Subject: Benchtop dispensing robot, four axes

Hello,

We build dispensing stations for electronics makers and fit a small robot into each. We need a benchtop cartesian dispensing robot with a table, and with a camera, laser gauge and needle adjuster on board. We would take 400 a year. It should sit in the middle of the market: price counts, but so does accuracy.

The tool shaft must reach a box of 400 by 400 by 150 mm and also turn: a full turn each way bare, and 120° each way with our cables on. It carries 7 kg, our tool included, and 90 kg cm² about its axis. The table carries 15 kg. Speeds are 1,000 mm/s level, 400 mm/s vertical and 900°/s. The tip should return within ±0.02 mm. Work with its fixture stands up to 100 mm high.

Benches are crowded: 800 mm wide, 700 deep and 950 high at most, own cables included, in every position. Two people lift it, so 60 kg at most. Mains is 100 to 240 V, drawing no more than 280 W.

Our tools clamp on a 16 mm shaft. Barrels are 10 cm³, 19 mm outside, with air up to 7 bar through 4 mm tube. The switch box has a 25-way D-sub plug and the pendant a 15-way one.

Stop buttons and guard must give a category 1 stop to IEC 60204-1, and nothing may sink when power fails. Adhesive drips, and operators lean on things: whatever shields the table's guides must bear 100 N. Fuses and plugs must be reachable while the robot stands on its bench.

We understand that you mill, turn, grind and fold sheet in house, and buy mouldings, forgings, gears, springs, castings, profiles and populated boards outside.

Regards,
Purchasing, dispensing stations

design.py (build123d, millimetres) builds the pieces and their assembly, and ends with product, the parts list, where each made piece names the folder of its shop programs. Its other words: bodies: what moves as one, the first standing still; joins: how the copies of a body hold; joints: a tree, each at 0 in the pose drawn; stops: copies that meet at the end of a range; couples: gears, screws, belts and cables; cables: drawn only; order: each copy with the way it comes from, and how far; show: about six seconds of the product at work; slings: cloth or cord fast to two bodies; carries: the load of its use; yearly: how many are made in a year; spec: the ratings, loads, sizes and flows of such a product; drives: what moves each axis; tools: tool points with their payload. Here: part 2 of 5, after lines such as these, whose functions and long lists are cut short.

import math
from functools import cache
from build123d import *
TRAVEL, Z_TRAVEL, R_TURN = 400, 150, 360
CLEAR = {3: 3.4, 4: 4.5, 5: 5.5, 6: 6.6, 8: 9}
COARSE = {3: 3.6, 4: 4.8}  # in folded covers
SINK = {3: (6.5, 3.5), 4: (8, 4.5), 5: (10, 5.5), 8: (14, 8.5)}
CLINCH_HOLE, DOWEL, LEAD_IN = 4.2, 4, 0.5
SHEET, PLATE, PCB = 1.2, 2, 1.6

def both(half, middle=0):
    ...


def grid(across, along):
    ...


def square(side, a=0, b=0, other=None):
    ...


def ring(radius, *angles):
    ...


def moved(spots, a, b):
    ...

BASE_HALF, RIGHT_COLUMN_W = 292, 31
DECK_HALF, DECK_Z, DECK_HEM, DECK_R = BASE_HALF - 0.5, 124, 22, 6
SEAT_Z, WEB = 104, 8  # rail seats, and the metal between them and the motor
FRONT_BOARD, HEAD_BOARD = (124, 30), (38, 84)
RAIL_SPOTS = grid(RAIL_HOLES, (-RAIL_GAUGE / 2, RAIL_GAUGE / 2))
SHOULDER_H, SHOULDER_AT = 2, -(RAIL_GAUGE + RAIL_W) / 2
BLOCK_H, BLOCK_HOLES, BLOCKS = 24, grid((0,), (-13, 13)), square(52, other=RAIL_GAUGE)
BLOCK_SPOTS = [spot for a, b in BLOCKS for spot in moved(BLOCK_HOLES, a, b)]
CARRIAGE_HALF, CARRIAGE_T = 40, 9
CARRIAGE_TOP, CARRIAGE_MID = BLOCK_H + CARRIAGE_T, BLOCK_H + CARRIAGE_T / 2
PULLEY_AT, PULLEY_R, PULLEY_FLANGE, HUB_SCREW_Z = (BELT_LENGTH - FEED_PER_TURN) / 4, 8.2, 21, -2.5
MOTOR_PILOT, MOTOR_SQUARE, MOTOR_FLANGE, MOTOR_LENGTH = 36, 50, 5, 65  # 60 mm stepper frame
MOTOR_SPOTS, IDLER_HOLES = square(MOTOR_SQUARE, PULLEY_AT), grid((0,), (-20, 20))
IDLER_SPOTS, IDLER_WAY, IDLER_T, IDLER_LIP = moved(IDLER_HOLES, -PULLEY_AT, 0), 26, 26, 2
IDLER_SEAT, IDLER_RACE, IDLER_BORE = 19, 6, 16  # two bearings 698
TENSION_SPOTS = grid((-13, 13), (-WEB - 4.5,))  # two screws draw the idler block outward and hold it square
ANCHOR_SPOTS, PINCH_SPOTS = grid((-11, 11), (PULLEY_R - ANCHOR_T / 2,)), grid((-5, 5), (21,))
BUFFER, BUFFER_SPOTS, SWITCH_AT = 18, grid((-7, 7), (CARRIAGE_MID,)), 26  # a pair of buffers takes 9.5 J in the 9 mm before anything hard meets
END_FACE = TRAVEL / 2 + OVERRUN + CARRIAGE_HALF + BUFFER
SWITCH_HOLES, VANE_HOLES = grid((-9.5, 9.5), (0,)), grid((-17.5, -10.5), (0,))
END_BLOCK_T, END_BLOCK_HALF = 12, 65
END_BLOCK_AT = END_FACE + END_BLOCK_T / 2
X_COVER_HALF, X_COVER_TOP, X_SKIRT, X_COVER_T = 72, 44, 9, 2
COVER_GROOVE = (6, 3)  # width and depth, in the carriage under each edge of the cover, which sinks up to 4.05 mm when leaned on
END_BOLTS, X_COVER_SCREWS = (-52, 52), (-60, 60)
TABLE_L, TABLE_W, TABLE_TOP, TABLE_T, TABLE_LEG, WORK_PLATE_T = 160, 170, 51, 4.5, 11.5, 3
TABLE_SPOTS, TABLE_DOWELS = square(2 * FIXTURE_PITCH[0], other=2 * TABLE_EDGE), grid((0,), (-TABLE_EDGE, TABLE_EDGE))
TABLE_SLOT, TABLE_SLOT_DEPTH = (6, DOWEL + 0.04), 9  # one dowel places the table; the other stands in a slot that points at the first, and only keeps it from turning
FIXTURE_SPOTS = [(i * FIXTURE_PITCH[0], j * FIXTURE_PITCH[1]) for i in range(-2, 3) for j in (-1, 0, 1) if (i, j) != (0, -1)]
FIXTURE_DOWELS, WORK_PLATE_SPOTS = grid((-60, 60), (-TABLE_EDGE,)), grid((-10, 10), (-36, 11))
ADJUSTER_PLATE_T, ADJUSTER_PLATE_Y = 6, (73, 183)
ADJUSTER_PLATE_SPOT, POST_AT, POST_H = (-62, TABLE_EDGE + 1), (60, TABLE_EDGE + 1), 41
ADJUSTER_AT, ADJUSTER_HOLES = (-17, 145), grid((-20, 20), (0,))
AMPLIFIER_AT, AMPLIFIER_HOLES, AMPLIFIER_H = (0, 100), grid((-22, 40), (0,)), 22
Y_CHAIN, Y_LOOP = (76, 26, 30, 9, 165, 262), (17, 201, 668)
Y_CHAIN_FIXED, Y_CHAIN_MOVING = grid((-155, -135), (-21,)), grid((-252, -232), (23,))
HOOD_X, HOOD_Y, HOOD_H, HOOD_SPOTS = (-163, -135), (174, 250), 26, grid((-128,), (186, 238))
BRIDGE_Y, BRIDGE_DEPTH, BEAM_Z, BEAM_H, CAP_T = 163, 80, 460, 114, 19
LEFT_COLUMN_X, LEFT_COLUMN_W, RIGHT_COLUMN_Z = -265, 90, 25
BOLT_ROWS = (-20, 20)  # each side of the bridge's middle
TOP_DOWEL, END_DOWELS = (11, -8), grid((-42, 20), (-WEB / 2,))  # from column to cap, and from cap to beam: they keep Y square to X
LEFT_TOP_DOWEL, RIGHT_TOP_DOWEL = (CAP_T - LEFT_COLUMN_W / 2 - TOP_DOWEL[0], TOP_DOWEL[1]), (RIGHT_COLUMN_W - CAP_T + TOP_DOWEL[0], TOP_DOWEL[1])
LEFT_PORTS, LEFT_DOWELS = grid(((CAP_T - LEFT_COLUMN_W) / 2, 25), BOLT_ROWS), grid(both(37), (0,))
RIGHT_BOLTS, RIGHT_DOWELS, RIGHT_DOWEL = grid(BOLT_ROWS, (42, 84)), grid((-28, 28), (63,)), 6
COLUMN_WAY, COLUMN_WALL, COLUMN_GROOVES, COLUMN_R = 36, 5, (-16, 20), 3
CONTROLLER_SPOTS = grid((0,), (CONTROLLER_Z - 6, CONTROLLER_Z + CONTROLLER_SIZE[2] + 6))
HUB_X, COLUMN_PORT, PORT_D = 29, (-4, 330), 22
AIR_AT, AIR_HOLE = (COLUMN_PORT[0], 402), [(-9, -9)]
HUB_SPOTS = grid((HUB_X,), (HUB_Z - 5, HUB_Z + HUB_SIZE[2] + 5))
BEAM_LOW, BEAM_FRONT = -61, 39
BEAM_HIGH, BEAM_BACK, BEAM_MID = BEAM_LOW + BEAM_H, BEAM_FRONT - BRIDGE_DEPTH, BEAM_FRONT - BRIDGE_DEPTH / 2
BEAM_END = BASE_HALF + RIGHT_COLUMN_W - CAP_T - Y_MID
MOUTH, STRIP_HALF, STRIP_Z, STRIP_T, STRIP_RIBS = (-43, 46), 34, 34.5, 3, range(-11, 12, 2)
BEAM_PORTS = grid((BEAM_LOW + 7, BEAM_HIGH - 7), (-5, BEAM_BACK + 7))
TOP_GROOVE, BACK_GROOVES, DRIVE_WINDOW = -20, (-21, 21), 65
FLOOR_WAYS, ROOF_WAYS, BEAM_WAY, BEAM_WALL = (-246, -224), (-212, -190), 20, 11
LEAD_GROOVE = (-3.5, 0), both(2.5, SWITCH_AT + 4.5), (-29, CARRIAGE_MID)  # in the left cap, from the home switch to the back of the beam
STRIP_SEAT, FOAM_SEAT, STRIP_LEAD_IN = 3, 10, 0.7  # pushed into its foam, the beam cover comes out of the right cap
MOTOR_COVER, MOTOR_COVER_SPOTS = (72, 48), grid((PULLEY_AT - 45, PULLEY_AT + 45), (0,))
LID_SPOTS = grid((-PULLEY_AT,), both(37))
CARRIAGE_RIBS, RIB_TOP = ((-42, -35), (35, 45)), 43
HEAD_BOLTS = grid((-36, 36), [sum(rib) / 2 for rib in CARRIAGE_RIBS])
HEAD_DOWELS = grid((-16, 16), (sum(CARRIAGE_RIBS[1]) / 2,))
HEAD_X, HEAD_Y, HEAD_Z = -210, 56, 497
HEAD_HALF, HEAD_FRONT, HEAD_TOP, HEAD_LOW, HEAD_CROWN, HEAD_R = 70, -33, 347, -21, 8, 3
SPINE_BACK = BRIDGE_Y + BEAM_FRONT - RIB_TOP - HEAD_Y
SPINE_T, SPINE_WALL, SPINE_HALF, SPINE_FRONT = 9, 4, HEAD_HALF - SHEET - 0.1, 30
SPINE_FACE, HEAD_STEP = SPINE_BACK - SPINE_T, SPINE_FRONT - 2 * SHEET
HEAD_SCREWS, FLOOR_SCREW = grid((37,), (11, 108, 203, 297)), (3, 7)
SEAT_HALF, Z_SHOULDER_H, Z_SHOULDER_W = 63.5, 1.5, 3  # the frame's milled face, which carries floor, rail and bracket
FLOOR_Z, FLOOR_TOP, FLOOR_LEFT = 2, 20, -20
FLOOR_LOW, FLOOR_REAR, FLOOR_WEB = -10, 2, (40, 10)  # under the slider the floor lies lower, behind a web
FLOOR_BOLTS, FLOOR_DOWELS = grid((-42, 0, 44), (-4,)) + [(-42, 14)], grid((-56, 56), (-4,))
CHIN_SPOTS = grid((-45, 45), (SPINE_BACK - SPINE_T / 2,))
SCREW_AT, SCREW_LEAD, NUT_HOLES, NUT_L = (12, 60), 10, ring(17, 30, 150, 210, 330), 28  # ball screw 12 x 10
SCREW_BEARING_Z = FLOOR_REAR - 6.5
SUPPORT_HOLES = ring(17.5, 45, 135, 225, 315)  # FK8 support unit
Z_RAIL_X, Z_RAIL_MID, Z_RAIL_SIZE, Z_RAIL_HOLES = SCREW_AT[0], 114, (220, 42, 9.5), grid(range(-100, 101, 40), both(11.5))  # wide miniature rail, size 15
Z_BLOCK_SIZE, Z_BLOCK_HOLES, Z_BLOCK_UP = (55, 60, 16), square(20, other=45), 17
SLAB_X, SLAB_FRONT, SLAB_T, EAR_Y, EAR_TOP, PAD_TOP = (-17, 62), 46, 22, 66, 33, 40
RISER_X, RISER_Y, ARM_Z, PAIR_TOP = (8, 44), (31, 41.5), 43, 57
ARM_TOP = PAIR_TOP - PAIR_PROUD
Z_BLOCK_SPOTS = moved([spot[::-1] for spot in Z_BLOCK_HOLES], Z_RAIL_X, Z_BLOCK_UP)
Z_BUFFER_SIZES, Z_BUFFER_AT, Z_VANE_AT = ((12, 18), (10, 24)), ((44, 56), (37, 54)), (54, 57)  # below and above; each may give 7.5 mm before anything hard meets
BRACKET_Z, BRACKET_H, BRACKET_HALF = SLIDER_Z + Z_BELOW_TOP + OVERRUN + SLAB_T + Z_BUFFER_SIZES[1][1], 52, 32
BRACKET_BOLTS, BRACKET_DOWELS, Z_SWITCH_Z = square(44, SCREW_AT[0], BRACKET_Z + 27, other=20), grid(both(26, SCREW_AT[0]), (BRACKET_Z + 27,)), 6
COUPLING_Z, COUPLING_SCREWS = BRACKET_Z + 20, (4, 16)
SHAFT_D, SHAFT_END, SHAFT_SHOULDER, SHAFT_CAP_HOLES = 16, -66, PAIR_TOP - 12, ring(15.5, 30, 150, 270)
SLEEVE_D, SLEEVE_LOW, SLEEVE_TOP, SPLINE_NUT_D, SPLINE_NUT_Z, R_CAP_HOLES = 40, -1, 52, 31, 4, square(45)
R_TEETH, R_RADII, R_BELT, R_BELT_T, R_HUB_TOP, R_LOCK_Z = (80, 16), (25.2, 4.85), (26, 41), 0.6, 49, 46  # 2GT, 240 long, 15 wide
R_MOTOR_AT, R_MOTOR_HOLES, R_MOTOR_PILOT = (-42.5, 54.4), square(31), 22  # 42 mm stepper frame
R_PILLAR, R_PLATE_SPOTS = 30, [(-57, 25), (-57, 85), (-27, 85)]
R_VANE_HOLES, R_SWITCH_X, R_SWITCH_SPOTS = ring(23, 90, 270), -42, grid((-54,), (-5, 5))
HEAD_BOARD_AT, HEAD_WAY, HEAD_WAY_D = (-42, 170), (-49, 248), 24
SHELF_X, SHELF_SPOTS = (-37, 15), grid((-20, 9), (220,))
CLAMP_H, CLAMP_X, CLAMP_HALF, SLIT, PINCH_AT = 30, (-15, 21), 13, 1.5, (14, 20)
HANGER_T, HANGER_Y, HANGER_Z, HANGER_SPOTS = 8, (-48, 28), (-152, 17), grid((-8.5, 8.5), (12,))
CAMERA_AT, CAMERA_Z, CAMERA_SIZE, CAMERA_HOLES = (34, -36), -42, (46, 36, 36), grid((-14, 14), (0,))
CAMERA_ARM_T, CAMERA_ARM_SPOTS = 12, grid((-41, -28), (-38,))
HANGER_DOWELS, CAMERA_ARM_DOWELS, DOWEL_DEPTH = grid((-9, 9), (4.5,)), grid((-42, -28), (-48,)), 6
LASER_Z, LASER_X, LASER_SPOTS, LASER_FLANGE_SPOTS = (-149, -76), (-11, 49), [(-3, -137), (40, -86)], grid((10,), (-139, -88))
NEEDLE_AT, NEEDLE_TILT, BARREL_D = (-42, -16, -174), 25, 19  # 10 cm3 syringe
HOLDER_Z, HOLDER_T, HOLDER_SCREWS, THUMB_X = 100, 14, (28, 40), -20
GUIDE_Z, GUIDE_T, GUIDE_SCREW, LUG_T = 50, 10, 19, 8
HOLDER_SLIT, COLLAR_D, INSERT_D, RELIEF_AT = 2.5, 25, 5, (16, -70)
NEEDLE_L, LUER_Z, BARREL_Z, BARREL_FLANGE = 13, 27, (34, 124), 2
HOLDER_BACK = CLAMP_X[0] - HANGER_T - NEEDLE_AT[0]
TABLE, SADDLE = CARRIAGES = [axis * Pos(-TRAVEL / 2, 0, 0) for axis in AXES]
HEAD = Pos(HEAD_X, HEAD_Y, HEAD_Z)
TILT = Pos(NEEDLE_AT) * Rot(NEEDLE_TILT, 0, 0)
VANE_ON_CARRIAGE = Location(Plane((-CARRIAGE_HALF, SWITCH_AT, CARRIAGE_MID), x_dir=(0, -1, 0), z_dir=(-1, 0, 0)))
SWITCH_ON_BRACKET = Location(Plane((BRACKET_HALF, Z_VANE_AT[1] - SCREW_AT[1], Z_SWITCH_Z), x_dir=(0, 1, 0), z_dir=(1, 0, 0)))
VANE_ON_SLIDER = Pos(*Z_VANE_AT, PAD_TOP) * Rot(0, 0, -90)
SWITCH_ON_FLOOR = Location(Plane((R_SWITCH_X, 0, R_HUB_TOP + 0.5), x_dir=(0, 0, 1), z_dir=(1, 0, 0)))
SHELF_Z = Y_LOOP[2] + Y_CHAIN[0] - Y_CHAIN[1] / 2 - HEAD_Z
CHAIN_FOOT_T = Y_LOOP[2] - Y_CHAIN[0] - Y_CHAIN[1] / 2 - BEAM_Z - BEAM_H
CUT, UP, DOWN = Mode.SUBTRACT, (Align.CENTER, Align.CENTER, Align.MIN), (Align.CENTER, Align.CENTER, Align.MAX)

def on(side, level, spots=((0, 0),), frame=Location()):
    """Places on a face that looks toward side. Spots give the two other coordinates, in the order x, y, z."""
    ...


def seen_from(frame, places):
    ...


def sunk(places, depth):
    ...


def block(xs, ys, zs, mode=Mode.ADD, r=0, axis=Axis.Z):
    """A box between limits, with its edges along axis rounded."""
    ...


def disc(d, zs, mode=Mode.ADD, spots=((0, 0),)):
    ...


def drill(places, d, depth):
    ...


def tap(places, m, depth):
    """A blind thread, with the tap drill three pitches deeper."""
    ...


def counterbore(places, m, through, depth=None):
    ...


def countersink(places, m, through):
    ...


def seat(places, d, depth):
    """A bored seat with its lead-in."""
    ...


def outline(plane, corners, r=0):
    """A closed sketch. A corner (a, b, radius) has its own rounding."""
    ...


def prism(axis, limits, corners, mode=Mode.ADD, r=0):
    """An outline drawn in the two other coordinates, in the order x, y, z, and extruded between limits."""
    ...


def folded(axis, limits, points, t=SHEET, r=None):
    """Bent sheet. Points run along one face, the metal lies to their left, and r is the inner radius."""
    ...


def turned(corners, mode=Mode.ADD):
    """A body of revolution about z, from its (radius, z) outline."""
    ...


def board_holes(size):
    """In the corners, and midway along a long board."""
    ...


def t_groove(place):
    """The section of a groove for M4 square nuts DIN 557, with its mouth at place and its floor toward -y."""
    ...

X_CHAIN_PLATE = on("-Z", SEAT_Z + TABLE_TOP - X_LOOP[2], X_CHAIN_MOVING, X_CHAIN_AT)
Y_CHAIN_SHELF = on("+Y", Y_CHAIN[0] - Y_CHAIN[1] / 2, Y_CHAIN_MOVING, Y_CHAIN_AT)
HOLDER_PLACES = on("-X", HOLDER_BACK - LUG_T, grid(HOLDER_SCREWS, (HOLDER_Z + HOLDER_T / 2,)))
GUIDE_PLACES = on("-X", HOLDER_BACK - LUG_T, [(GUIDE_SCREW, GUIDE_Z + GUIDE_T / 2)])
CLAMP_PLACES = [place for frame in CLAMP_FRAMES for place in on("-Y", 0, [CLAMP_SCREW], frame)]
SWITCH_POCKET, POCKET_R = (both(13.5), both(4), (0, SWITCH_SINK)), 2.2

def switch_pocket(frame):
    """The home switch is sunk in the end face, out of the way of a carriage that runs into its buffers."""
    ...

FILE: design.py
def carriage_holes(top=CARRIAGE_TOP):
    counterbore(on("+Z", top, BLOCK_SPOTS), 4, top - BLOCK_H, top - CARRIAGE_TOP + SINK[4][1])
    counterbore(on("+Z", CARRIAGE_TOP, ANCHOR_SPOTS), 3, CARRIAGE_T)
    tap(on("+Z", 0, VANE_HOLES, VANE_ON_CARRIAGE), 3, 6)


# X: cover, carriage, table and what rides on it

def make_end_block():
    top, face = X_COVER_TOP - X_COVER_T, END_BLOCK_T / 2
    with BuildPart() as end:
        block(both(face), both(END_BLOCK_HALF), (0, top))
        counterbore(on("+Z", top, grid((0,), END_BOLTS)), 5, top, top - 27)
        tap(on("+Z", top, grid((0,), X_COVER_SCREWS)), 3, 7)
        drill(on("+X", face, BUFFER_SPOTS), 4, END_BLOCK_T)
        switch_pocket(Pos(END_BLOCK_AT, 0, 0))
    return end.part


def make_x_cover():
    bend = 2 * X_COVER_T
    end, skirt, low = END_FACE + END_BLOCK_T + bend + 0.2, X_COVER_TOP - X_SKIRT, DECK_Z - SEAT_Z + 0.5
    with BuildPart() as cover:
        folded("X", both(end - bend), [(X_COVER_HALF, skirt), (X_COVER_HALF, X_COVER_TOP), (-X_COVER_HALF, X_COVER_TOP), (-X_COVER_HALF, skirt)], X_COVER_T)
        folded("Y", both(X_COVER_HALF - bend), [(end, low), (end, X_COVER_TOP), (-end, X_COVER_TOP), (-end, low)], X_COVER_T)
        drill(on("+Z", X_COVER_TOP, grid(both(END_BLOCK_AT), X_COVER_SCREWS)), COARSE[3], X_COVER_T)
    return cover.part


def make_x_carriage():
    ear = TABLE_W / 2 - TABLE_LEG
    with BuildPart() as carriage:
        with BuildSketch(Plane.XY.offset(BLOCK_H)):
            RectangleRounded(TABLE_L, TABLE_W, 1)
            with Locations(*grid(both(CARRIAGE_HALF + TABLE_L / 2), (0,))):
                RectangleRounded(TABLE_L, 2 * ear, 9, mode=CUT)
        extrude(amount=CARRIAGE_T)
        carriage_holes()
        drill(on("+Z", CARRIAGE_TOP, TABLE_SPOTS), 4, CARRIAGE_T)
        drill(on("+Z", CARRIAGE_TOP, TABLE_DOWELS), DOWEL, CARRIAGE_T)
        for y in both(X_COVER_HALF - X_COVER_T / 2):
            block(both(TABLE_L), both(COVER_GROOVE[0] / 2, y), (CARRIAGE_TOP - COVER_GROOVE[1], CARRIAGE_TOP + 1), CUT)
    return carriage.part


@cache
def table_profile():
    edge, leg, under = TABLE_W / 2, TABLE_W / 2 - TABLE_LEG, TABLE_TOP - TABLE_T
    half = [(edge, TABLE_TOP, 1), (edge, CARRIAGE_TOP, 1), (leg, CARRIAGE_TOP, 0.5), (leg, under, 2)]
    with BuildPart() as profile:
        prism("X", both(TABLE_L / 2), half + [(-y, z, r) for y, z, r in half[::-1]])
    return profile.part


def make_table():
    high = TABLE_TOP - CARRIAGE_TOP
    with BuildPart() as table:
        add(table_profile())
        countersink(on("+Z", TABLE_TOP, TABLE_SPOTS), 4, high)
        drill(on("+Z", TABLE_TOP, TABLE_DOWELS[:1]), DOWEL + 0.02, high)
        with BuildSketch(Plane.XY.offset(CARRIAGE_TOP)):
            with Locations(TABLE_DOWELS[1]):
                SlotOverall(*TABLE_SLOT, rotation=90)
        extrude(amount=TABLE_SLOT_DEPTH, mode=CUT)
        chamfer(table.edges(Select.LAST).group_by(Axis.Z)[0], LEAD_IN)
        drill(on("+Z", TABLE_TOP, FIXTURE_SPOTS), 4, TABLE_T)  # for screws that reach 6 mm into the table at most
        drill(on("+Z", TABLE_TOP, FIXTURE_DOWELS), 5, 10)  # 5 H7, blind in the leg, for ISO 2338 pins
        drill(on("+Z", TABLE_TOP, WORK_PLATE_SPOTS), 3, TABLE_T)
        tap(on("+Z", TABLE_TOP, [ADJUSTER_PLATE_SPOT, POST_AT]), 4, 11)
    return table.part


def make_work_plate():
    t = WORK_PLATE_T
    with BuildPart() as plate:
        block(both(TABLE_L / 2), (-TABLE_W / 2, ADJUSTER_PLATE_Y[0] - 0.3), (0, t), r=1)
        drill(on("+Z", t, FIXTURE_SPOTS + FIXTURE_DOWELS + TABLE_DOWELS[:1] + TABLE_SPOTS[::2]), 5.5, t)
        countersink(on("+Z", t, WORK_PLATE_SPOTS), 3, t)
    return plate.part


def make_adjuster_plate():
    t = ADJUSTER_PLATE_T
    with BuildPart() as plate:
        prism("Z", (0, t), [(-78, ADJUSTER_PLATE_Y[0], 2), (72, ADJUSTER_PLATE_Y[0], 2), (72, ADJUSTER_PLATE_Y[1] - 40), (20, ADJUSTER_PLATE_Y[1]),
                            (-68, ADJUSTER_PLATE_Y[1], 3), (-68, ADJUSTER_PLATE_Y[0] + 45), (-78, ADJUSTER_PLATE_Y[0] + 35)], r=6)
        drill(on("+Z", t, [ADJUSTER_PLATE_SPOT, POST_AT]), CLEAR[4], t)
        drill(on("+Z", t, moved(ADJUSTER_HOLES, *ADJUSTER_AT) + moved(AMPLIFIER_HOLES, *AMPLIFIER_AT)), 3, t)
        drill(seen_from(TABLE * Pos(0, 0, TABLE_TOP), X_CHAIN_PLATE), 3, t)
    return plate.part


def make_gauge_post():
    with BuildPart() as post:
        block(both(9), both(7), (0, POST_H), r=1)
        counterbore(on("+Z", POST_H), 4, POST_H, POST_H - 25)
    return post.part


def make_chain_hood():
    (left, right), foot = HOOD_X, HOOD_SPOTS[0][0] + 7
    with BuildPart() as hood:
        folded("Y", HOOD_Y, [(foot, SHEET), (right, SHEET), (right, HOOD_H), (left, HOOD_H), (left, 0)])
        drill(on("+Z", SHEET, HOOD_SPOTS), CLEAR[3], SHEET)
    return hood.part


# Bridge

@cache
def left_column_profile():
    x, y = LEFT_COLUMN_W / 2, BRIDGE_DEPTH / 2
    with BuildSketch() as hollow:
        with Locations((-1.5, 0)):
            Rectangle(2 * (x - COLUMN_WALL) - 3, 2 * (y - COLUMN_WALL))
        with Locations(*LEFT_PORTS):
            Circle(8, mode=CUT)
        with Locations(LEFT_TOP_DOWEL):
            Rectangle(12, 24, mode=CUT)
        with Locations(LEFT_DOWELS[1]):
            Circle(6, mode=CUT)
        with Locations(*grid((x - 10,), BOLT_ROWS)):
            Rectangle(10, COLUMN_WALL, mode=CUT)
        fillet(hollow.vertices(), 1)
    with BuildPart() as profile:
        with BuildSketch(Plane.XY.offset(SEAT_Z)):
            RectangleRounded(2 * x, 2 * y, COLUMN_R)
            add(hollow.sketch, mode=CUT)
            with Locations(*LEFT_PORTS):
                Circle(6.8 / 2, mode=CUT)
            for groove in COLUMN_GROOVES:
                add(t_groove(Pos(x, groove) * Rot(0, 0, -90)), mode=CUT)
        extrude(amount=BEAM_Z - SEAT_Z)
    return profile.part


def make_left_column():
    with BuildPart() as column:
        add(left_column_profile())
        drill(on("-Z", SEAT_Z, LEFT_PORTS) + on("+Z", BEAM_Z, LEFT_PORTS[:2]), 8, 20)
        drill(on("-Z", SEAT_Z, LEFT_DOWELS), DOWEL + 0.02, 10)
        drill(on("+Z", BEAM_Z, [LEFT_TOP_DOWEL]), DOWEL, 7)
        tap(on("-X", -LEFT_COLUMN_W / 2, CONTROLLER_SPOTS), 4, 8)
        drill(on("+Y", BRIDGE_DEPTH / 2, HUB_SPOTS), 4, COLUMN_WALL)
        drill(on("+Y", BRIDGE_DEPTH / 2, moved(AIR_HOLE, *AIR_AT)), 3, COLUMN_WALL)
        seat(on("+Y", BRIDGE_DEPTH / 2, [COLUMN_PORT]), PORT_D, COLUMN_WALL)
    return column.part


@cache
def right_column_profile():
    with BuildPart() as profile:
        block((0, RIGHT_COLUMN_W), both(BRIDGE_DEPTH / 2), (RIGHT_COLUMN_Z, BEAM_Z), r=COLUMN_R)
    return profile.part


def make_right_column():
    with BuildPart() as column:
        add(right_column_profile())
        counterbore(on("+X", RIGHT_COLUMN_W, RIGHT_BOLTS), 8, RIGHT_COLUMN_W)
        drill(on("+X", RIGHT_COLUMN_W, RIGHT_DOWELS), RIGHT_DOWEL, RIGHT_COLUMN_W)
        drill(on("+Z", BEAM_Z, [RIGHT_TOP_DOWEL]), DOWEL, 7)
        tap(on("+Z", BEAM_Z, grid((RIGHT_COLUMN_W - CAP_T / 2,), BOLT_ROWS)), 8, 18)
    return column.part


@cache
def beam_profile():
    lip, across = BEAM_FRONT - 4, (BEAM_LOW + 4, BEAM_HIGH - 3)
    with BuildPart() as profile:
        with BuildSketch(Plane.YZ.offset(-END_FACE)):
            with Locations(((BEAM_LOW + BEAM_HIGH) / 2, BEAM_MID)):
                RectangleRounded(BEAM_H, BRIDGE_DEPTH, 2)
            add(outline(Plane.XY, [(across[0], SHOULDER_H), (across[1], SHOULDER_H), (across[1], lip), (MOUTH[1], lip), (MOUTH[1], BEAM_FRONT + 1, 0),
                                   (MOUTH[0], BEAM_FRONT + 1, 0), (MOUTH[0], lip), (across[0], lip)], 1), mode=CUT)
            add(outline(Plane.XY, [(BEAM_LOW + BEAM_WALL, -WEB), (BEAM_LOW + BEAM_WALL, BEAM_BACK + 9), (BEAM_HIGH - BEAM_WALL, BEAM_BACK + 9), (BEAM_HIGH - BEAM_WALL, -WEB)], 3), mode=CUT)
            with Locations(*BEAM_PORTS):
                Circle(4.2 / 2, mode=CUT)
            add(t_groove(Pos(BEAM_HIGH, TOP_GROOVE) * Rot(0, 0, -90)), mode=CUT)
            for groove in BACK_GROOVES:
                add(t_groove(Pos(groove, BEAM_BACK) * Rot(0, 0, 180)), mode=CUT)
        extrude(amount=END_FACE + BEAM_END)
    return profile.part


BEAM_SEAT = (SHOULDER_AT, 40)
BEAM_WINDOWS = [both(DRIVE_WINDOW / 2, PULLEY_AT), (-END_FACE - 20, 25 - PULLEY_AT)]
BEAM_WAYS = on("-Y", BEAM_LOW, grid(FLOOR_WAYS, (TOP_GROOVE,))) + on("+Y", BEAM_HIGH, grid(ROOF_WAYS, (TOP_GROOVE,)))
BEAM_DOWELS = on("-X", -END_FACE, END_DOWELS) + on("+X", BEAM_END, END_DOWELS)


def make_beam():
    with BuildPart() as beam:
        add(beam_profile())
        block((-END_FACE, BEAM_END), BEAM_SEAT, (0, SHOULDER_H), CUT)
        for xs in BEAM_WINDOWS:
            block(xs, both(DRIVE_WINDOW / 2), (BEAM_BACK, BEAM_BACK + 10), CUT, r=5.5)
        drill(on("+Z", 0, RAIL_SPOTS + MOTOR_SPOTS + IDLER_SPOTS), 4, WEB)
        drill(on("+Z", 0, [(PULLEY_AT, 0)]), MOTOR_PILOT + 0.04, WEB)
        drill(on("+Z", 0, [(-PULLEY_AT, 0)]), IDLER_WAY, WEB)
        drill(on("-Z", BEAM_BACK, MOTOR_COVER_SPOTS + LID_SPOTS), 4, 9)
        drill(BEAM_WAYS, BEAM_WAY, BEAM_WALL + 3)
        drill(on("-Y", BEAM_LOW, moved(PINCH_SPOTS, -TRAVEL / 2, 0)), 6.5, BEAM_WALL)  # a driver reaches the belt clamp's screws; the column covers them
        drill(BEAM_DOWELS, DOWEL, 7)
        drill(on("-X", -END_FACE, BEAM_PORTS) + on("+X", BEAM_END, BEAM_PORTS), 5, 14)
    return beam.part


def make_beam_cover():
    with BuildPart() as strip:
        with BuildSketch(Plane.YZ.offset(0.1 - END_FACE - STRIP_SEAT)):
            with Locations((0, STRIP_Z + STRIP_T / 2)):
                SlotOverall(2 * STRIP_HALF, STRIP_T)
            with Locations(*grid(STRIP_RIBS, (STRIP_Z + STRIP_T,))):
                RegularPolygon(0.6, 4, mode=CUT)
        extrude(amount=END_FACE + BEAM_END + 2 * STRIP_SEAT - 0.2)
    return strip.part


CAP_BOLTS = grid((CAP_T / 2,), [BEAM_MID + row for row in BOLT_ROWS])


@cache
def cap_profile():
    with BuildPart() as profile:
        prism("Y", (BEAM_LOW, BEAM_HIGH), [(0, BEAM_BACK, 0.5), (CAP_T, BEAM_BACK), (CAP_T, BEAM_FRONT), (0, BEAM_FRONT, 0.5)], r=COLUMN_R)
        drill(on("+Y", BEAM_HIGH, CAP_BOLTS), CLEAR[8], BEAM_H)
    return profile.part


def cover_seat(depth):
    with BuildSketch(Plane.YZ) as slot:
        with Locations((0, STRIP_Z + STRIP_T / 2)):
            SlotOverall(2 * STRIP_HALF + 0.2, STRIP_T + 0.2)
    extrude(slot.sketch, depth, mode=CUT)
    with BuildSketch(Plane.YZ) as mouth:
        with Locations((0, STRIP_Z + STRIP_T / 2)):
            SlotOverall(2 * (STRIP_HALF + STRIP_LEAD_IN) + 0.2, STRIP_T + 2 * STRIP_LEAD_IN + 0.2)
    extrude(mouth.sketch, math.copysign(STRIP_LEAD_IN, depth), taper=45, mode=CUT)


def make_right_cap():
    with BuildPart() as cap:
        add(cap_profile())
        drill(on("+Y", BEAM_HIGH, CAP_BOLTS), *SINK[8])
        counterbore(on("+X", CAP_T, BEAM_PORTS), 5, CAP_T)
        tap(on("-X", 0, BUFFER_SPOTS), 4, 7.5)
        drill(on("-X", 0, END_DOWELS) + on("-Y", BEAM_LOW, [(TOP_DOWEL[0], BEAM_MID - TOP_DOWEL[1])]), DOWEL + 0.02, 8)
        cover_seat(STRIP_SEAT)
    return cap.part


def make_left_cap():
    with BuildPart() as cap:
        add(make_right_cap().mirror(Plane.YZ))
        cover_seat(-FOAM_SEAT)
        switch_pocket(Pos(END_FACE, 0, 0))
        block(*LEAD_GROOVE, CUT, r=POCKET_R, axis=Axis.X)
        counterbore(on("-X", -CAP_T, TENSION_SPOTS), 4, CAP_T)
    return cap.part


def make_motor_cover():
    half, deep, foot, bend = MOTOR_COVER[0] / 2, -MOTOR_COVER[1], MOTOR_COVER[0] / 2 + 16, 2 * SHEET
    with BuildPart() as cover:
        folded("Y", both(half - bend), [(-foot, -SHEET), (-half, -SHEET), (-half, deep), (half, deep), (half, -SHEET), (foot, -SHEET)])
        folded("X", both(half - bend), [(-half, -0.3), (-half, deep), (half, deep), (half, -0.3)])
        drill(on("+Z", 0, moved(MOTOR_COVER_SPOTS, -PULLEY_AT, 0)), COARSE[4], SHEET)
    return cover.part


def make_idler_lid():
    with BuildPart() as lid:
        block((0.5 - END_FACE, 30 - PULLEY_AT), both(47), (-SHEET, 0), r=3)
        drill(on("+Z", 0, LID_SPOTS), CLEAR[4], SHEET)
    return lid.part


def make_y_carriage():
    far_end = CARRIAGE_HALF + BEAM_END - END_FACE
    with BuildPart() as carriage:
        block((-CARRIAGE_HALF, far_end), both(49), (BLOCK_H, CARRIAGE_TOP), r=1)
        for rib in CARRIAGE_RIBS:
            block(both(CARRIAGE_HALF), rib, (CARRIAGE_TOP, RIB_TOP))
        carriage_holes(RIB_TOP)
        tap(on("+Z", RIB_TOP, HEAD_BOLTS), 4, 10.5)
        drill(on("+Z", RIB_TOP, HEAD_DOWELS), DOWEL, 7)
    return carriage.part


def make_chain_foot():
    xs, (_, rear) = [x for x, _ in Y_CHAIN_FIXED], Y_CHAIN_FIXED[0]
    with BuildPart() as foot:
        block((xs[0] - 10, xs[1] + 10), (-CHAIN_FOOT_T, 0), (rear - 8, Y_CHAIN[2] / 2), r=2, axis=Axis.Y)
        drill(on("+Y", 0, Y_CHAIN_FIXED), 5, CHAIN_FOOT_T)
    return foot.part


# Head

@cache
def head_frame_profile():
    inner = SPINE_HALF - SPINE_WALL
    half = [(SPINE_HALF, SPINE_BACK, 1), (SPINE_HALF, SPINE_FRONT, 0.5), (inner, SPINE_FRONT, 0.5), (inner, SPINE_FACE - Z_SHOULDER_H, 1)]
    with BuildPart() as profile:
        prism("Z", (HEAD_LOW + SHEET, HEAD_TOP - 3), half + [(-x, y, r) for x, y, r in half[::-1]])
    return profile.part


HEAD_BOLT_PLACES = seen_from(HEAD, on("+Z", RIB_TOP + SPINE_T, HEAD_BOLTS, SADDLE))
HEAD_DOWEL_PLACES = seen_from(HEAD, on("+Z", RIB_TOP + SPINE_T, HEAD_DOWELS, SADDLE))
Z_RAIL_SPOTS = moved([spot[::-1] for spot in Z_RAIL_HOLES], Z_RAIL_X, Z_RAIL_MID)
Z_SHOULDER = both(Z_SHOULDER_W / 2, Z_RAIL_X + (Z_RAIL_SIZE[1] + Z_SHOULDER_W) / 2), (SPINE_FACE - Z_SHOULDER_H, SPINE_FACE), both(Z_RAIL_SIZE[0] / 2 - 10, Z_RAIL_MID)
FRAME_DOWELS, HEAD_BOLT_SINK = on("+Y", SPINE_BACK, FLOOR_DOWELS + BRACKET_DOWELS), 4
HEAD_BOARD_SPOTS = moved(board_holes(HEAD_BOARD), *HEAD_BOARD_AT)


def make_head_frame():
    with BuildPart() as frame:
        add(head_frame_profile())
        block(both(SEAT_HALF), Z_SHOULDER[1], (HEAD_LOW, HEAD_TOP), CUT)
        block(*Z_SHOULDER)
        counterbore(HEAD_BOLT_PLACES, 4, SPINE_T, HEAD_BOLT_SINK)
        drill(HEAD_DOWEL_PLACES, DOWEL + 0.02, SPINE_T)
        drill(FRAME_DOWELS, DOWEL, SPINE_T)
        drill(on("-Y", SPINE_FACE, HEAD_BOARD_SPOTS), 3, SPINE_T)
        drill(on("-Y", SPINE_FACE, Z_RAIL_SPOTS + SHELF_SPOTS), 4, SPINE_T)
        drill(on("-Y", SPINE_FACE, [HEAD_WAY]), HEAD_WAY_D, SPINE_T)
        counterbore(on("+Y", SPINE_BACK, FLOOR_BOLTS), 4, SPINE_T)
        counterbore(on("+Y", SPINE_BACK, BRACKET_BOLTS), 5, SPINE_T)
        drill(on("+X", SPINE_HALF, HEAD_SCREWS) + on("-X", -SPINE_HALF, HEAD_SCREWS), 3, SPINE_WALL)
        tap(on("-Z", HEAD_LOW + SHEET, CHIN_SPOTS), 3, 6.5)
    return frame.part


def make_head_floor():
    front, inner = HEAD_FRONT + SHEET + 0.1, SEAT_HALF - 0.2
    half = [(SPINE_HALF, front, 2), (SPINE_HALF, SPINE_FRONT - 10, 0), (inner, SPINE_FRONT - 2, 6), (inner, SPINE_FACE, 1.5)]
    with BuildPart() as floor:
        prism("Z", (FLOOR_LOW, FLOOR_TOP), half + [(-x, y, r) for x, y, r in half[::-1]])
        block(both(SPINE_HALF), (front, SPINE_FRONT), (FLOOR_LOW, FLOOR_Z), CUT)
        for y, z in ((SPINE_FRONT, FLOOR_WEB[1]), (FLOOR_WEB[0], FLOOR_REAR)):
            block((FLOOR_LEFT, 2 * SPINE_HALF), (y, 2 * SPINE_FACE), (z, FLOOR_TOP), CUT, r=5.5)
        seat(on("+Z", FLOOR_TOP), 52, 14)  # a pair of bearings 71808, JS6
        drill(on("+Z", FLOOR_TOP), 49, FLOOR_TOP - FLOOR_Z)
        seat(on("+Z", FLOOR_REAR, [SCREW_AT]), 19.02, FLOOR_REAR - SCREW_BEARING_Z + 1)  # bearing 626, G7: the screw's floating end
        drill(on("+Z", FLOOR_REAR, [SCREW_AT]), 15, FLOOR_REAR - FLOOR_LOW)
        tap(on("+Z", FLOOR_TOP, R_CAP_HOLES + R_SWITCH_SPOTS), 3, 7.5)
        tap(on("+Z", FLOOR_TOP, R_PLATE_SPOTS), 4, 9.5)
        drill(on("+Z", FLOOR_REAR, Z_BUFFER_AT[:1]), 4, FLOOR_REAR - FLOOR_LOW)
        tap(on("+Y", SPINE_FACE, FLOOR_BOLTS), 4, 11)
        drill(on("+Y", SPINE_FACE, FLOOR_DOWELS), DOWEL + 0.02, 8)
        tap(on("+X", SPINE_HALF, [FLOOR_SCREW]) + on("-X", -SPINE_HALF, [FLOOR_SCREW]), 3, 6)
        tap(sunk(CLAMP_PLACES[:1], front - HEAD_FRONT), 3, 5.5)
    return floor.part

def make_z_bracket():
    """It is stepped in front for the slider's arm, and behind for the rail and its block."""
    rear, step = SPINE_FACE - SCREW_AT[1], RISER_Y[1] + 1.5 - SCREW_AT[1]
    with BuildPart() as bracket:
        block(both(BRACKET_HALF), (1 - BRACKET_HALF, rear), (0, BRACKET_H), r=2)
        block(both(BRACKET_HALF), (-BRACKET_HALF, step), (0, 19), CUT)
        block(both(BRACKET_HALF), (rear - Z_BLOCK_SIZE[2] - 1, rear), (0, 8), CUT)
        seat(on("+Z", BRACKET_H), MOTOR_PILOT + 0.04, 4)
        drill(on("+Z", BRACKET_H), 28.04, BRACKET_H)
        tap(on("+Z", BRACKET_H, square(MOTOR_SQUARE)), 4, 9)
        tap(on("-Z", 0, SUPPORT_HOLES), 3, 8.5)
        tap(on("-Z", 0, moved(Z_BUFFER_AT[1:], -SCREW_AT[0], -SCREW_AT[1])), 4, 7.5)
        tap(on("+Y", rear, moved(BRACKET_BOLTS, -SCREW_AT[0], -BRACKET_Z)), 5, 12)
        drill(on("+Y", rear, moved(BRACKET_DOWELS, -SCREW_AT[0], -BRACKET_Z)), DOWEL + 0.02, 8)
        tap(on("+Z", 0, SWITCH_HOLES, SWITCH_ON_BRACKET), 3, 6)
        drill(on("-Y", -BRACKET_HALF, [(0, COUPLING_Z + sum(COUPLING_SCREWS) / 2 - BRACKET_Z)]), 17, BRACKET_HALF)
    return bracket.part


def make_z_slider():
    """A slab on the ball nut, two ears for the rail block's upper screws, a pad for the vane, and a riser with the arm that carries the shaft."""
    (left, right), (x0, x1), (y0, y1) = SLAB_X, RISER_X, RISER_Y
    rear, eye, ears, pad = SPINE_FACE - Z_BLOCK_SIZE[2], 19, both(18, SCREW_AT[0]), (Z_VANE_AT[0] - 4, Z_VANE_AT[1] - 3)
    touch = [ring(eye, math.degrees(math.atan2(y, x) + s * math.acos(eye / math.hypot(x, y))))[0] for x, y, s in ((x0, y1, 1), (x1, y0, -1))]
    with BuildPart() as slider:
        prism("Z", (0, SLAB_T), [(left, SLAB_FRONT, 2), (x0, SLAB_FRONT, 5.5), (x0, y0), (x1, y0), (x1, SLAB_FRONT, 8.5), (right, SLAB_FRONT, 2), (right, rear), (left, rear)])
        block((left, ears[0]), (EAR_Y, rear), (SLAB_T, EAR_TOP))
        prism("Z", (SLAB_T, EAR_TOP), [(ears[1], EAR_Y), (pad[0], EAR_Y, 5.5), pad, (right, pad[1]), (right, rear), (ears[1], rear)])
        block((pad[0], right), (pad[1], rear), (EAR_TOP, PAD_TOP))
        block(RISER_X, RISER_Y, (SLAB_T, ARM_Z))
        prism("Z", (ARM_Z, ARM_TOP), [touch[0], touch[1], (x1, y0), (x1, y1), (x0, y1)])
        disc(2 * eye, (ARM_Z, ARM_TOP))
        seat(on("+Z", ARM_TOP), 23.99, ARM_TOP - SHAFT_SHOULDER)  # a pair of bearings 71901, M6
        drill(on("+Z", ARM_TOP), 21, ARM_TOP - ARM_Z)
        tap(on("+Z", ARM_TOP, SHAFT_CAP_HOLES), 3, 7.5)
        seat(on("-Z", 0, [SCREW_AT]), 24.3, SLAB_T)  # the nut finds its place on the screw, and is then tightened
        tap(on("-Z", 0, moved(NUT_HOLES, *SCREW_AT)), 4, 10)
        tap(on("+Z", 0, VANE_HOLES, VANE_ON_SLIDER), 3, 6)
        counterbore(on("-Y", y0, Z_BLOCK_SPOTS), 4, rear - y0, EAR_Y - y0)
    return slider.part


def make_shaft_cap():
    with BuildPart() as cap:
        disc(39, (0, PLATE))
        drill(on("+Z", PLATE), 21, PLATE)
        drill(on("+Z", PLATE, SHAFT_CAP_HOLES), CLEAR[3], PLATE)
    return cap.part


def make_r_cap():
    with BuildPart() as cap:
        block(both(29), both(29), (0, PLATE), r=5)
        drill(on("+Z", PLATE), 49, PLATE)
        drill(on("+Z", PLATE, R_CAP_HOLES), CLEAR[3], PLATE)
    return cap.part


SLEEVE_BEARING_Z, SLEEVE_COLLAR, WIPER_D, SLEEVE_PITCH, RING_NUT_H = FLOOR_TOP - 14, (FLOOR_TOP, FLOOR_TOP + 4), 22, 1, 6
SLEEVE_RELIEF = both(1, SLEEVE_BEARING_Z - 0.6)  # behind the thread M40 x 1
SLEEVE_SIZES = (SLEEVE_D + 0.01, 44, SLEEVE_D - 0.02, SPLINE_NUT_D + 0.02, 38.5)  # diameters of journal, collar, wheel seat, bore and relief


def make_r_sleeve():
    (journal, collar, wheel, bore, relief), thread = (d / 2 for d in SLEEVE_SIZES), SLEEVE_D / 2
    with BuildPart() as sleeve:
        turned([(WIPER_D / 2, SLEEVE_LOW), (thread - LEAD_IN, SLEEVE_LOW), (thread, SLEEVE_LOW + LEAD_IN), (thread, SLEEVE_RELIEF[0]), (relief, SLEEVE_RELIEF[0]),
                (relief, SLEEVE_RELIEF[1]), (journal, SLEEVE_RELIEF[1]), (journal, SLEEVE_COLLAR[0]), (collar, SLEEVE_COLLAR[0]), (collar, SLEEVE_COLLAR[1]),
                (wheel, SLEEVE_COLLAR[1]), (wheel, SLEEVE_TOP - LEAD_IN), (wheel - LEAD_IN, SLEEVE_TOP), (bore + LEAD_IN, SLEEVE_TOP), (bore, SLEEVE_TOP - LEAD_IN),
                (bore, SPLINE_NUT_Z), (WIPER_D / 2, SPLINE_NUT_Z)])
        drill(on("+X", SLEEVE_D, [(0, R_LOCK_Z)]), CLEAR[3], 2 * SLEEVE_D)
    return sleeve.part


def make_r_vane():
    """A half disc: the switch is dark on one side of zero and light on the other, so homing starts the right way round."""
    with BuildPart() as vane:
        with BuildSketch():
            Circle(30.5)
            Rectangle(62, 31, align=(Align.CENTER, Align.MIN), mode=CUT)
            Circle(26.5)
            Circle(SLEEVE_D / 2 + 0.1, mode=CUT)
        extrude(amount=1)
        drill(on("+Z", 1, R_VANE_HOLES), 3.2, 1)
    return vane.part


def make_r_motor_plate():
    """It slides on its three pillars to tension the belt."""
    (x, y), (lug_x, front), (_, rear) = R_MOTOR_AT, R_PLATE_SPOTS[0], R_PLATE_SPOTS[1]
    left, right = x - 20.5, x + 21.5
    with BuildPart() as plate:
        prism("Z", (0, PLATE), [(left, front - 7), (lug_x + 7, front - 7), (lug_x + 7, y - 21), (right, y - 21), (right, rear + 7), (left, rear + 7)], r=2)
        drill(on("+Z", PLATE, [R_MOTOR_AT]), R_MOTOR_PILOT + 0.2, PLATE)
        drill(on("+Z", PLATE, moved(R_MOTOR_HOLES, x, y)), CLEAR[3], PLATE)
        with BuildSketch():
            with Locations(*R_PLATE_SPOTS):
                SlotOverall(8, CLEAR[4], rotation=90)
        extrude(amount=PLATE, mode=CUT)
    return plate.part


def make_r_switch_bracket():
    with BuildPart() as bracket:
        folded("Y", both(10), [(R_SWITCH_SPOTS[0][0] - 6, 0), (R_SWITCH_X, 0), (R_SWITCH_X, R_HUB_TOP + 16 - FLOOR_TOP)], PLATE)
        drill(on("+Z", PLATE, R_SWITCH_SPOTS) + on("+Z", 0, SWITCH_HOLES, Pos(0, 0, -FLOOR_TOP) * SWITCH_ON_FLOOR), CLEAR[3], PLATE)
    return bracket.part


def make_head_cover():
    crown, flat, side = HEAD_TOP - HEAD_CROWN, HEAD_HALF - HEAD_R, HEAD_HALF - SHEET
    with BuildPart() as cover:
        folded("X", both(SPINE_HALF), [(SPINE_BACK, HEAD_TOP), (HEAD_FRONT, HEAD_TOP), (HEAD_FRONT, crown - 5)], r=HEAD_CROWN - SHEET)
        for s in (-1, 1):
            block(both(2, s * (flat + 2)), both(3, HEAD_FRONT), (0, crown), CUT)
            prism("X", both(SHEET / 2, s * (side + SHEET / 2)), [(HEAD_FRONT + HEAD_R, crown - 5), (SPINE_BACK, crown - 5), (SPINE_BACK, HEAD_TOP, HEAD_CROWN / 2), (HEAD_FRONT + HEAD_R, HEAD_TOP, HEAD_CROWN / 2)])
        folded("Z", (HEAD_LOW, crown - SHEET), [(-HEAD_HALF, SPINE_BACK), (-HEAD_HALF, HEAD_FRONT), (HEAD_HALF, HEAD_FRONT), (HEAD_HALF, SPINE_BACK)], r=HEAD_R - SHEET)
        block(both(HEAD_HALF), (HEAD_FRONT - 5, HEAD_STEP), (HEAD_LOW - 5, 0), CUT, r=2, axis=Axis.X)
        drill(on("+X", HEAD_HALF, HEAD_SCREWS + [FLOOR_SCREW]), COARSE[3], 2 * HEAD_HALF)
        drill(CLAMP_PLACES[:1], COARSE[3], SHEET)
        drill(CLAMP_PLACES[1:], CLINCH_HOLE, SHEET)
    return cover.part


def make_head_bottom_cover():
    with BuildPart() as cover:
        folded("X", both(SPINE_HALF), [(HEAD_STEP, FLOOR_Z - 0.3), (HEAD_STEP, HEAD_LOW), (SPINE_BACK, HEAD_LOW)])
        drill(on("-Z", HEAD_LOW, CHIN_SPOTS), CLEAR[3], SHEET)
    return cover.part


def make_chain_shelf():
    reach = Y_LOOP[1] + Y_CHAIN[2] / 2 - HEAD_Y
    with BuildPart() as shelf:
        folded("X", SHELF_X, [(reach, SHELF_Z), (SPINE_BACK, SHELF_Z), (SPINE_BACK, SHELF_SPOTS[0][1] - 8)], PLATE)
        drill(on("-Y", SPINE_BACK, SHELF_SPOTS), CLEAR[4], PLATE)
        drill(seen_from(HEAD, Y_CHAIN_SHELF), CLEAR[4], PLATE)
    return shelf.part


# Tool

SHAFT_FLAT = 7


def make_shaft_clamp():
    with BuildPart() as clamp:
        block(CLAMP_X, both(CLAMP_HALF), (0, CLAMP_H), r=1)
        seat(on("+Z", CLAMP_H), SHAFT_D + 0.02, CLAMP_H)
        block((0, CLAMP_X[1]), both(SLIT / 2), (0, CLAMP_H), CUT)
        counterbore(on("-Y", -CLAMP_HALF, [PINCH_AT]), 5, CLAMP_HALF)
        drill(on("+Y", CLAMP_HALF, [PINCH_AT]), 5, CLAMP_HALF)
        drill(on("+Y", CLAMP_HALF, [(0, PINCH_AT[1])]), 4, CLAMP_HALF)
        tap(on("-X", CLAMP_X[0], HANGER_SPOTS), 4, 7)
        drill(on("-X", CLAMP_X[0], HANGER_DOWELS), DOWEL, DOWEL_DEPTH)
    return clamp.part


def make_tool_plate():
    (front, rear), (low, top), left = HANGER_Y, HANGER_Z, CLAMP_X[0] - HANGER_T
    with BuildPart() as plate:
        prism("X", (left, CLAMP_X[0]), [(front, low), (rear, low), (rear, top), (front, top, 16)], r=2)
        drill(on("-X", left, HANGER_SPOTS + CAMERA_ARM_SPOTS), CLEAR[4], HANGER_T)
        drill(on("-X", left, HANGER_DOWELS + CAMERA_ARM_DOWELS), DOWEL + 0.02, HANGER_T)
        drill(on("-X", left, LASER_FLANGE_SPOTS + [RELIEF_AT]), 4, HANGER_T)
        drill([TILT * place for place in sunk(HOLDER_PLACES + GUIDE_PLACES, LUG_T)], 4, HANGER_T)
    return plate.part


def make_camera_arm():
    left, top, right = CLAMP_X[0], CAMERA_Z + CAMERA_ARM_T, CAMERA_AT[0] + CAMERA_SIZE[0] / 2 + 4
    with BuildPart() as arm:
        prism("Y", both(14, CAMERA_AT[1]), [(left, top), (left, top - 32), (left + 18, top - 32, 2), (left + 18, CAMERA_Z, 5.5), (right, CAMERA_Z), (right, top, 2)])
        tap(on("-X", left, CAMERA_ARM_SPOTS), 4, 10)
        drill(on("-X", left, CAMERA_ARM_DOWELS), DOWEL, DOWEL_DEPTH)
        counterbore(on("+Z", top, moved(CAMERA_HOLES, *CAMERA_AT)), 3, CAMERA_ARM_T)
    return arm.part


def make_laser_bracket():
    left, rear = CLAMP_X[0], HANGER_Y[1]
    with BuildPart() as bracket:
        folded("Z", (LASER_Z[0], LASER_Z[1]), [(LASER_X[1] - 1, rear), (left, rear), (left, 0)], PLATE)
        drill(on("-X", left, LASER_FLANGE_SPOTS), CLEAR[4], PLATE)
        drill(on("+Y", rear, LASER_SPOTS), CLEAR[4], PLATE)
    return bracket.part


COLLAR_TOP = BARREL_Z[1] - BARREL_FLANGE


def make_syringe_holder():
    """The barrel's flange seats on the collar, which stands between the adapter's claws."""
    back, wall, levels = HOLDER_BACK, BARREL_D / 2 + 4.5, (HOLDER_Z, HOLDER_Z + HOLDER_T)
    lug, ear = HOLDER_SCREWS[1] + 6, THUMB_X - 6
    with BuildPart() as holder:
        prism("Z", levels, [(back, -wall, 6), (back, lug), (back - LUG_T, lug), (back - LUG_T, wall, 4.5), (-7, wall, 6), (-wall, 7, 4.5), (ear, 7), (ear, -7), (-wall, -7, 4.5), (-7, -wall, 6)])
        disc(COLLAR_D, (levels[1], COLLAR_TOP))
        seat(on("+Z", COLLAR_TOP), BARREL_D + 0.15, COLLAR_TOP - HOLDER_Z)
        block((ear, 0), both(HOLDER_SLIT / 2), (HOLDER_Z, COLLAR_TOP), CUT)
        drill(on("-Y", -7, [(THUMB_X, sum(levels) / 2)]), CLEAR[4], 7)
        drill(on("+Y", 7, [(THUMB_X, sum(levels) / 2)]), INSERT_D, 7)
        drill(HOLDER_PLACES, CLEAR[4], LUG_T)
    return holder.part


def make_barrel_guide():
    back, wall, lug = HOLDER_BACK, BARREL_D / 2 + 2.5, GUIDE_SCREW + 5
    with BuildPart() as guide:
        prism("Z", (GUIDE_Z, GUIDE_Z + GUIDE_T), [(back, -wall, 3), (back, lug), (back - LUG_T, lug), (back - LUG_T, wall, 3.2), (-wall, wall, 11), (-wall, -wall, 11)])
        seat(on("+Z", GUIDE_Z + GUIDE_T), BARREL_D + 0.2, GUIDE_T)
        drill(GUIDE_PLACES, CLEAR[4], LUG_T)
    return guide.part


# Standard parts

SCREW_HEADS = {"ISO4762": {3: (5.5, 3, 2.5), 4: (7, 4, 3), 5: (8.5, 5, 4), 8: (13, 8, 6)}, "ISO7380": {3: (5.7, 1.65, 2), 4: (7.6, 2.2, 2.5)},
               "ISO10642": {3: (6.72, 1.86, 2), 4: (8.96, 2.48, 2.5)}, "ISO4026": {3: (3, 2, 1.5), 4: (4, 2.5, 2)}}  # head diameter, height and key


def size_of(name):
    """Kind, diameter and length of a standard screw or pin."""
    kind, size = name.split()
    d, length = size.lstrip("M").split("x")
    return kind, int(d), int(length)


@cache
def standard(name):
    kind, d, length = size_of(name)
    with BuildPart() as part:
        if kind == "ISO2338":
            disc(d, (0, length))
            chamfer(part.edges().filter_by(GeomType.CIRCLE), 0.4)
        elif kind == "STANDOFF":
            disc(CLINCH_HOLE, (0, length))
            disc(d, (0, length), CUT)
        elif kind == "STUD":
            disc(d, (0, length))
        else:
            across, high, key = SCREW_HEADS[kind][d]
            r, top = across / 2, high * (kind in ("ISO4762", "ISO7380"))
            head = {"ISO4762": [(d / 2, 0), (r, 0), (r, 0.9 * high), (0.9 * r, high)],
                    "ISO7380": [(d / 2, 0), (r, 0), (r, 0.15 * high), (0.8 * r, 0.65 * high), (0.45 * r, high)],
                    "ISO10642": [(d / 2, -high), (r, 0)], "ISO4026": [(r, 0)]}[kind]
            turned([(0, -length), (0.38 * d, -length), (d / 2, 0.12 * d - length), *head, (0, top)])
            with BuildSketch(Plane.XY.offset(top)):
                RegularPolygon(key / 2, 6, major_radius=False)
            extrude(amount=-0.55 * high, mode=CUT)
    return part.part


def tube(outer, inner, zs):
    with BuildPart() as part:
        disc(outer, zs)
        disc(inner, zs, CUT)
    return part.part


def hexagon(flats, zs):
    with BuildSketch(Plane.XY.offset(zs[0])) as sketch:
        RegularPolygon(flats / 2, 6, major_radius=False)
    extrude(sketch.sketch, zs[1] - zs[0])


def nut(flats, d, high):
    with BuildPart() as part:
        hexagon(flats, (0, high))
        disc(d, (0, high), CUT)
    return part.part


BEARINGS = {"698": (8, IDLER_SEAT, IDLER_RACE, 11.5), "626": (6, 19, 6, 10.2), "71901": (12, 24, 6, 15.8), "71808": (40, 52, 7, 45)}  # bore, outside, width, inner ring


def inner_ring(name):
    bore, _, width, shoulder = BEARINGS[name]
    return tube(shoulder, bore, (0, width))


def outer_ring(name):
    _, outside, width, shoulder = BEARINGS[name]
    return tube(outside, shoulder + 0.4, (0, width))


def clinch_nut():
    with BuildPart() as part:
        disc(6.3, (0, 1.5))
        disc(CLINCH_HOLE, (-0.9, 0))
        disc(3, (-0.9, 1.5), CUT)
    return part.part


def nylon_insert_nut():
    with BuildPart() as part:
        add(nut(7, 4, 3.2))
        add(tube(6.6, 4, (3.2, 5)))
    return part.part


def square_nut():
    with BuildPart() as part:
        block(both(3.5), both(3.5), (-3.2, 0))
        disc(4, (-3.2, 0), CUT)
    return part.part


def open_ring(outer, groove, t, gap):
    with BuildPart() as part:
        add(tube(outer, groove, (0, t)))
        block((0, outer), both(gap / 2), (0, t), CUT)
    return part.part


def pillar(flats, high, m, stud):
    """A hexagon spacer or jack screw, with a stud below and a thread above."""
    with BuildPart() as part:
        hexagon(flats, (0, high))
        disc(m, (-stud, 0))
        drill(on("+Z", high), m, high - 1.5)
    return part.part


def pad(d, high, m, stud):
    """A rubber foot or buffer on its stud."""
    with BuildPart() as part:
        turned([(0, -stud), (m / 2, -stud), (m / 2, 0), (d / 2, 0), (0.45 * d, high), (0, high)])
    return part.part


# Bought units

def rail(length, wide, high, holes, m, sink):
    waist = [(wide / 2, 0), (wide / 2, 0.45 * high), (wide / 2 - 1.2, 0.6 * high), (wide / 2, 0.75 * high), (wide / 2, high)]
    with BuildPart() as part:
        prism("X", both(length / 2), waist + [(-y, z) for y, z in waist[::-1]])
        drill(on("+Z", high, holes), CLEAR[m], high)
        drill(on("+Z", high, holes), *sink)
    return part.part


def rail_block(length, wide, levels, rail_wide, rail_high, holes, m, depth):
    grip = [(rail_wide / 2 + 0.05, z * rail_high) for z in (0, 0.45)] + [(rail_wide / 2 - 1.15, 0.6 * rail_high)]
    grip += [(rail_wide / 2 + 0.05, z) for z in (0.75 * rail_high, rail_high + 0.05)]
    with BuildPart() as part:
        block(both(length / 2), both(wide / 2), levels)
        prism("X", both(length), grip + [(-y, z) for y, z in grip[::-1]], CUT)
        drill(on("+Z", levels[1], holes), m, depth)
    return part.part


def motor_body(side, zs, corner):
    half = side / 2
    prism("Z", zs, [(s * a, t * b) for s, t, pair in ((1, 1, 0), (-1, 1, 1), (-1, -1, 0), (1, -1, 1))
                    for a, b in ((half, half - corner), (half - corner, half))[::1 - 2 * pair]])


def stator(length):
    """A 60 mm stepper: face on z = 0, body below."""
    with BuildPart() as part:
        motor_body(60, (-length, 0), 3)
        for x, y in square(60):
            block(both(9.5, x), both(9.5, y), (-length, -MOTOR_FLANGE), CUT, r=4.5)
        disc(MOTOR_PILOT, (0, 1.5))
        drill(on("+Z", 0, square(MOTOR_SQUARE)), CLEAR[4], MOTOR_FLANGE)
        disc(8.2, (-length, 2), CUT)
        disc(34.4, (5.8 - length, -5.8), CUT)
    return part.part


def rotor(d, length, core):
    with BuildPart() as part:
        disc(d, (-length, 24))
        disc(core, (6 - length, -6))
        block((d / 2 - 0.5, d), both(d), (3, 24), CUT)
    return part.part


def motor_cap(d, high):
    """An encoder or a brake on a motor's rear face."""
    with BuildPart() as part:
        disc(d, (-high, 0))
    return part.part


R_MOTOR_LENGTH, R_ENCODER_H = 59, 9


def r_stator():
    with BuildPart() as part:
        motor_body(42, (-R_MOTOR_LENGTH, 0), 4)
        disc(R_MOTOR_PILOT, (0, 2))
        drill(on("+Z", 0, R_MOTOR_HOLES), 3, 5)
        disc(5.2, (-R_MOTOR_LENGTH, 2), CUT)
        disc(22.4, (5.8 - R_MOTOR_LENGTH, -5.8), CUT)
    return part.part


def pulley(teeth, r, belt, flange, hub, bore, screws):
    """A GT pulley. belt: its lower and upper edge; hub: diameter and levels; screws: the places of its set screws."""
    low, high, pitch = belt[0] - 0.5, belt[1] + 0.5, round(2 * math.pi * r / teeth)
    with BuildPart() as part:
        with BuildSketch(Plane.XY.offset(low)):
            Circle(r)
            with PolarLocations(r - 0.1 * pitch, teeth):
                Circle(0.28 * pitch, mode=CUT)
        extrude(amount=high - low)
        disc(flange, (low - 1, low))
        disc(flange, (high, high + 1))
        disc(*hub)
        disc(bore, (-20, 60), CUT)
        drill(screws, 3, hub[0] / 2)
    return part.part


PULLEY_SCREW = on("+X", 8, [(0, HUB_SCREW_Z)])
R_PULLEY_SCREW = on("+X", 6.5, [(0, R_LOCK_Z)])
R_WHEEL_SCREWS = on("+X", 26, [(0, R_LOCK_Z)]) + on("-X", -26, [(0, R_LOCK_Z)])


def r_wheel():
    with BuildPart() as part:
        add(pulley(R_TEETH[0], R_RADII[0], R_BELT, 54, (52, (R_BELT[1] + 1.5, R_HUB_TOP)), SLEEVE_D, R_WHEEL_SCREWS))
        drill(on("+Z", R_HUB_TOP, R_VANE_HOLES), 3, 6)
    return part.part
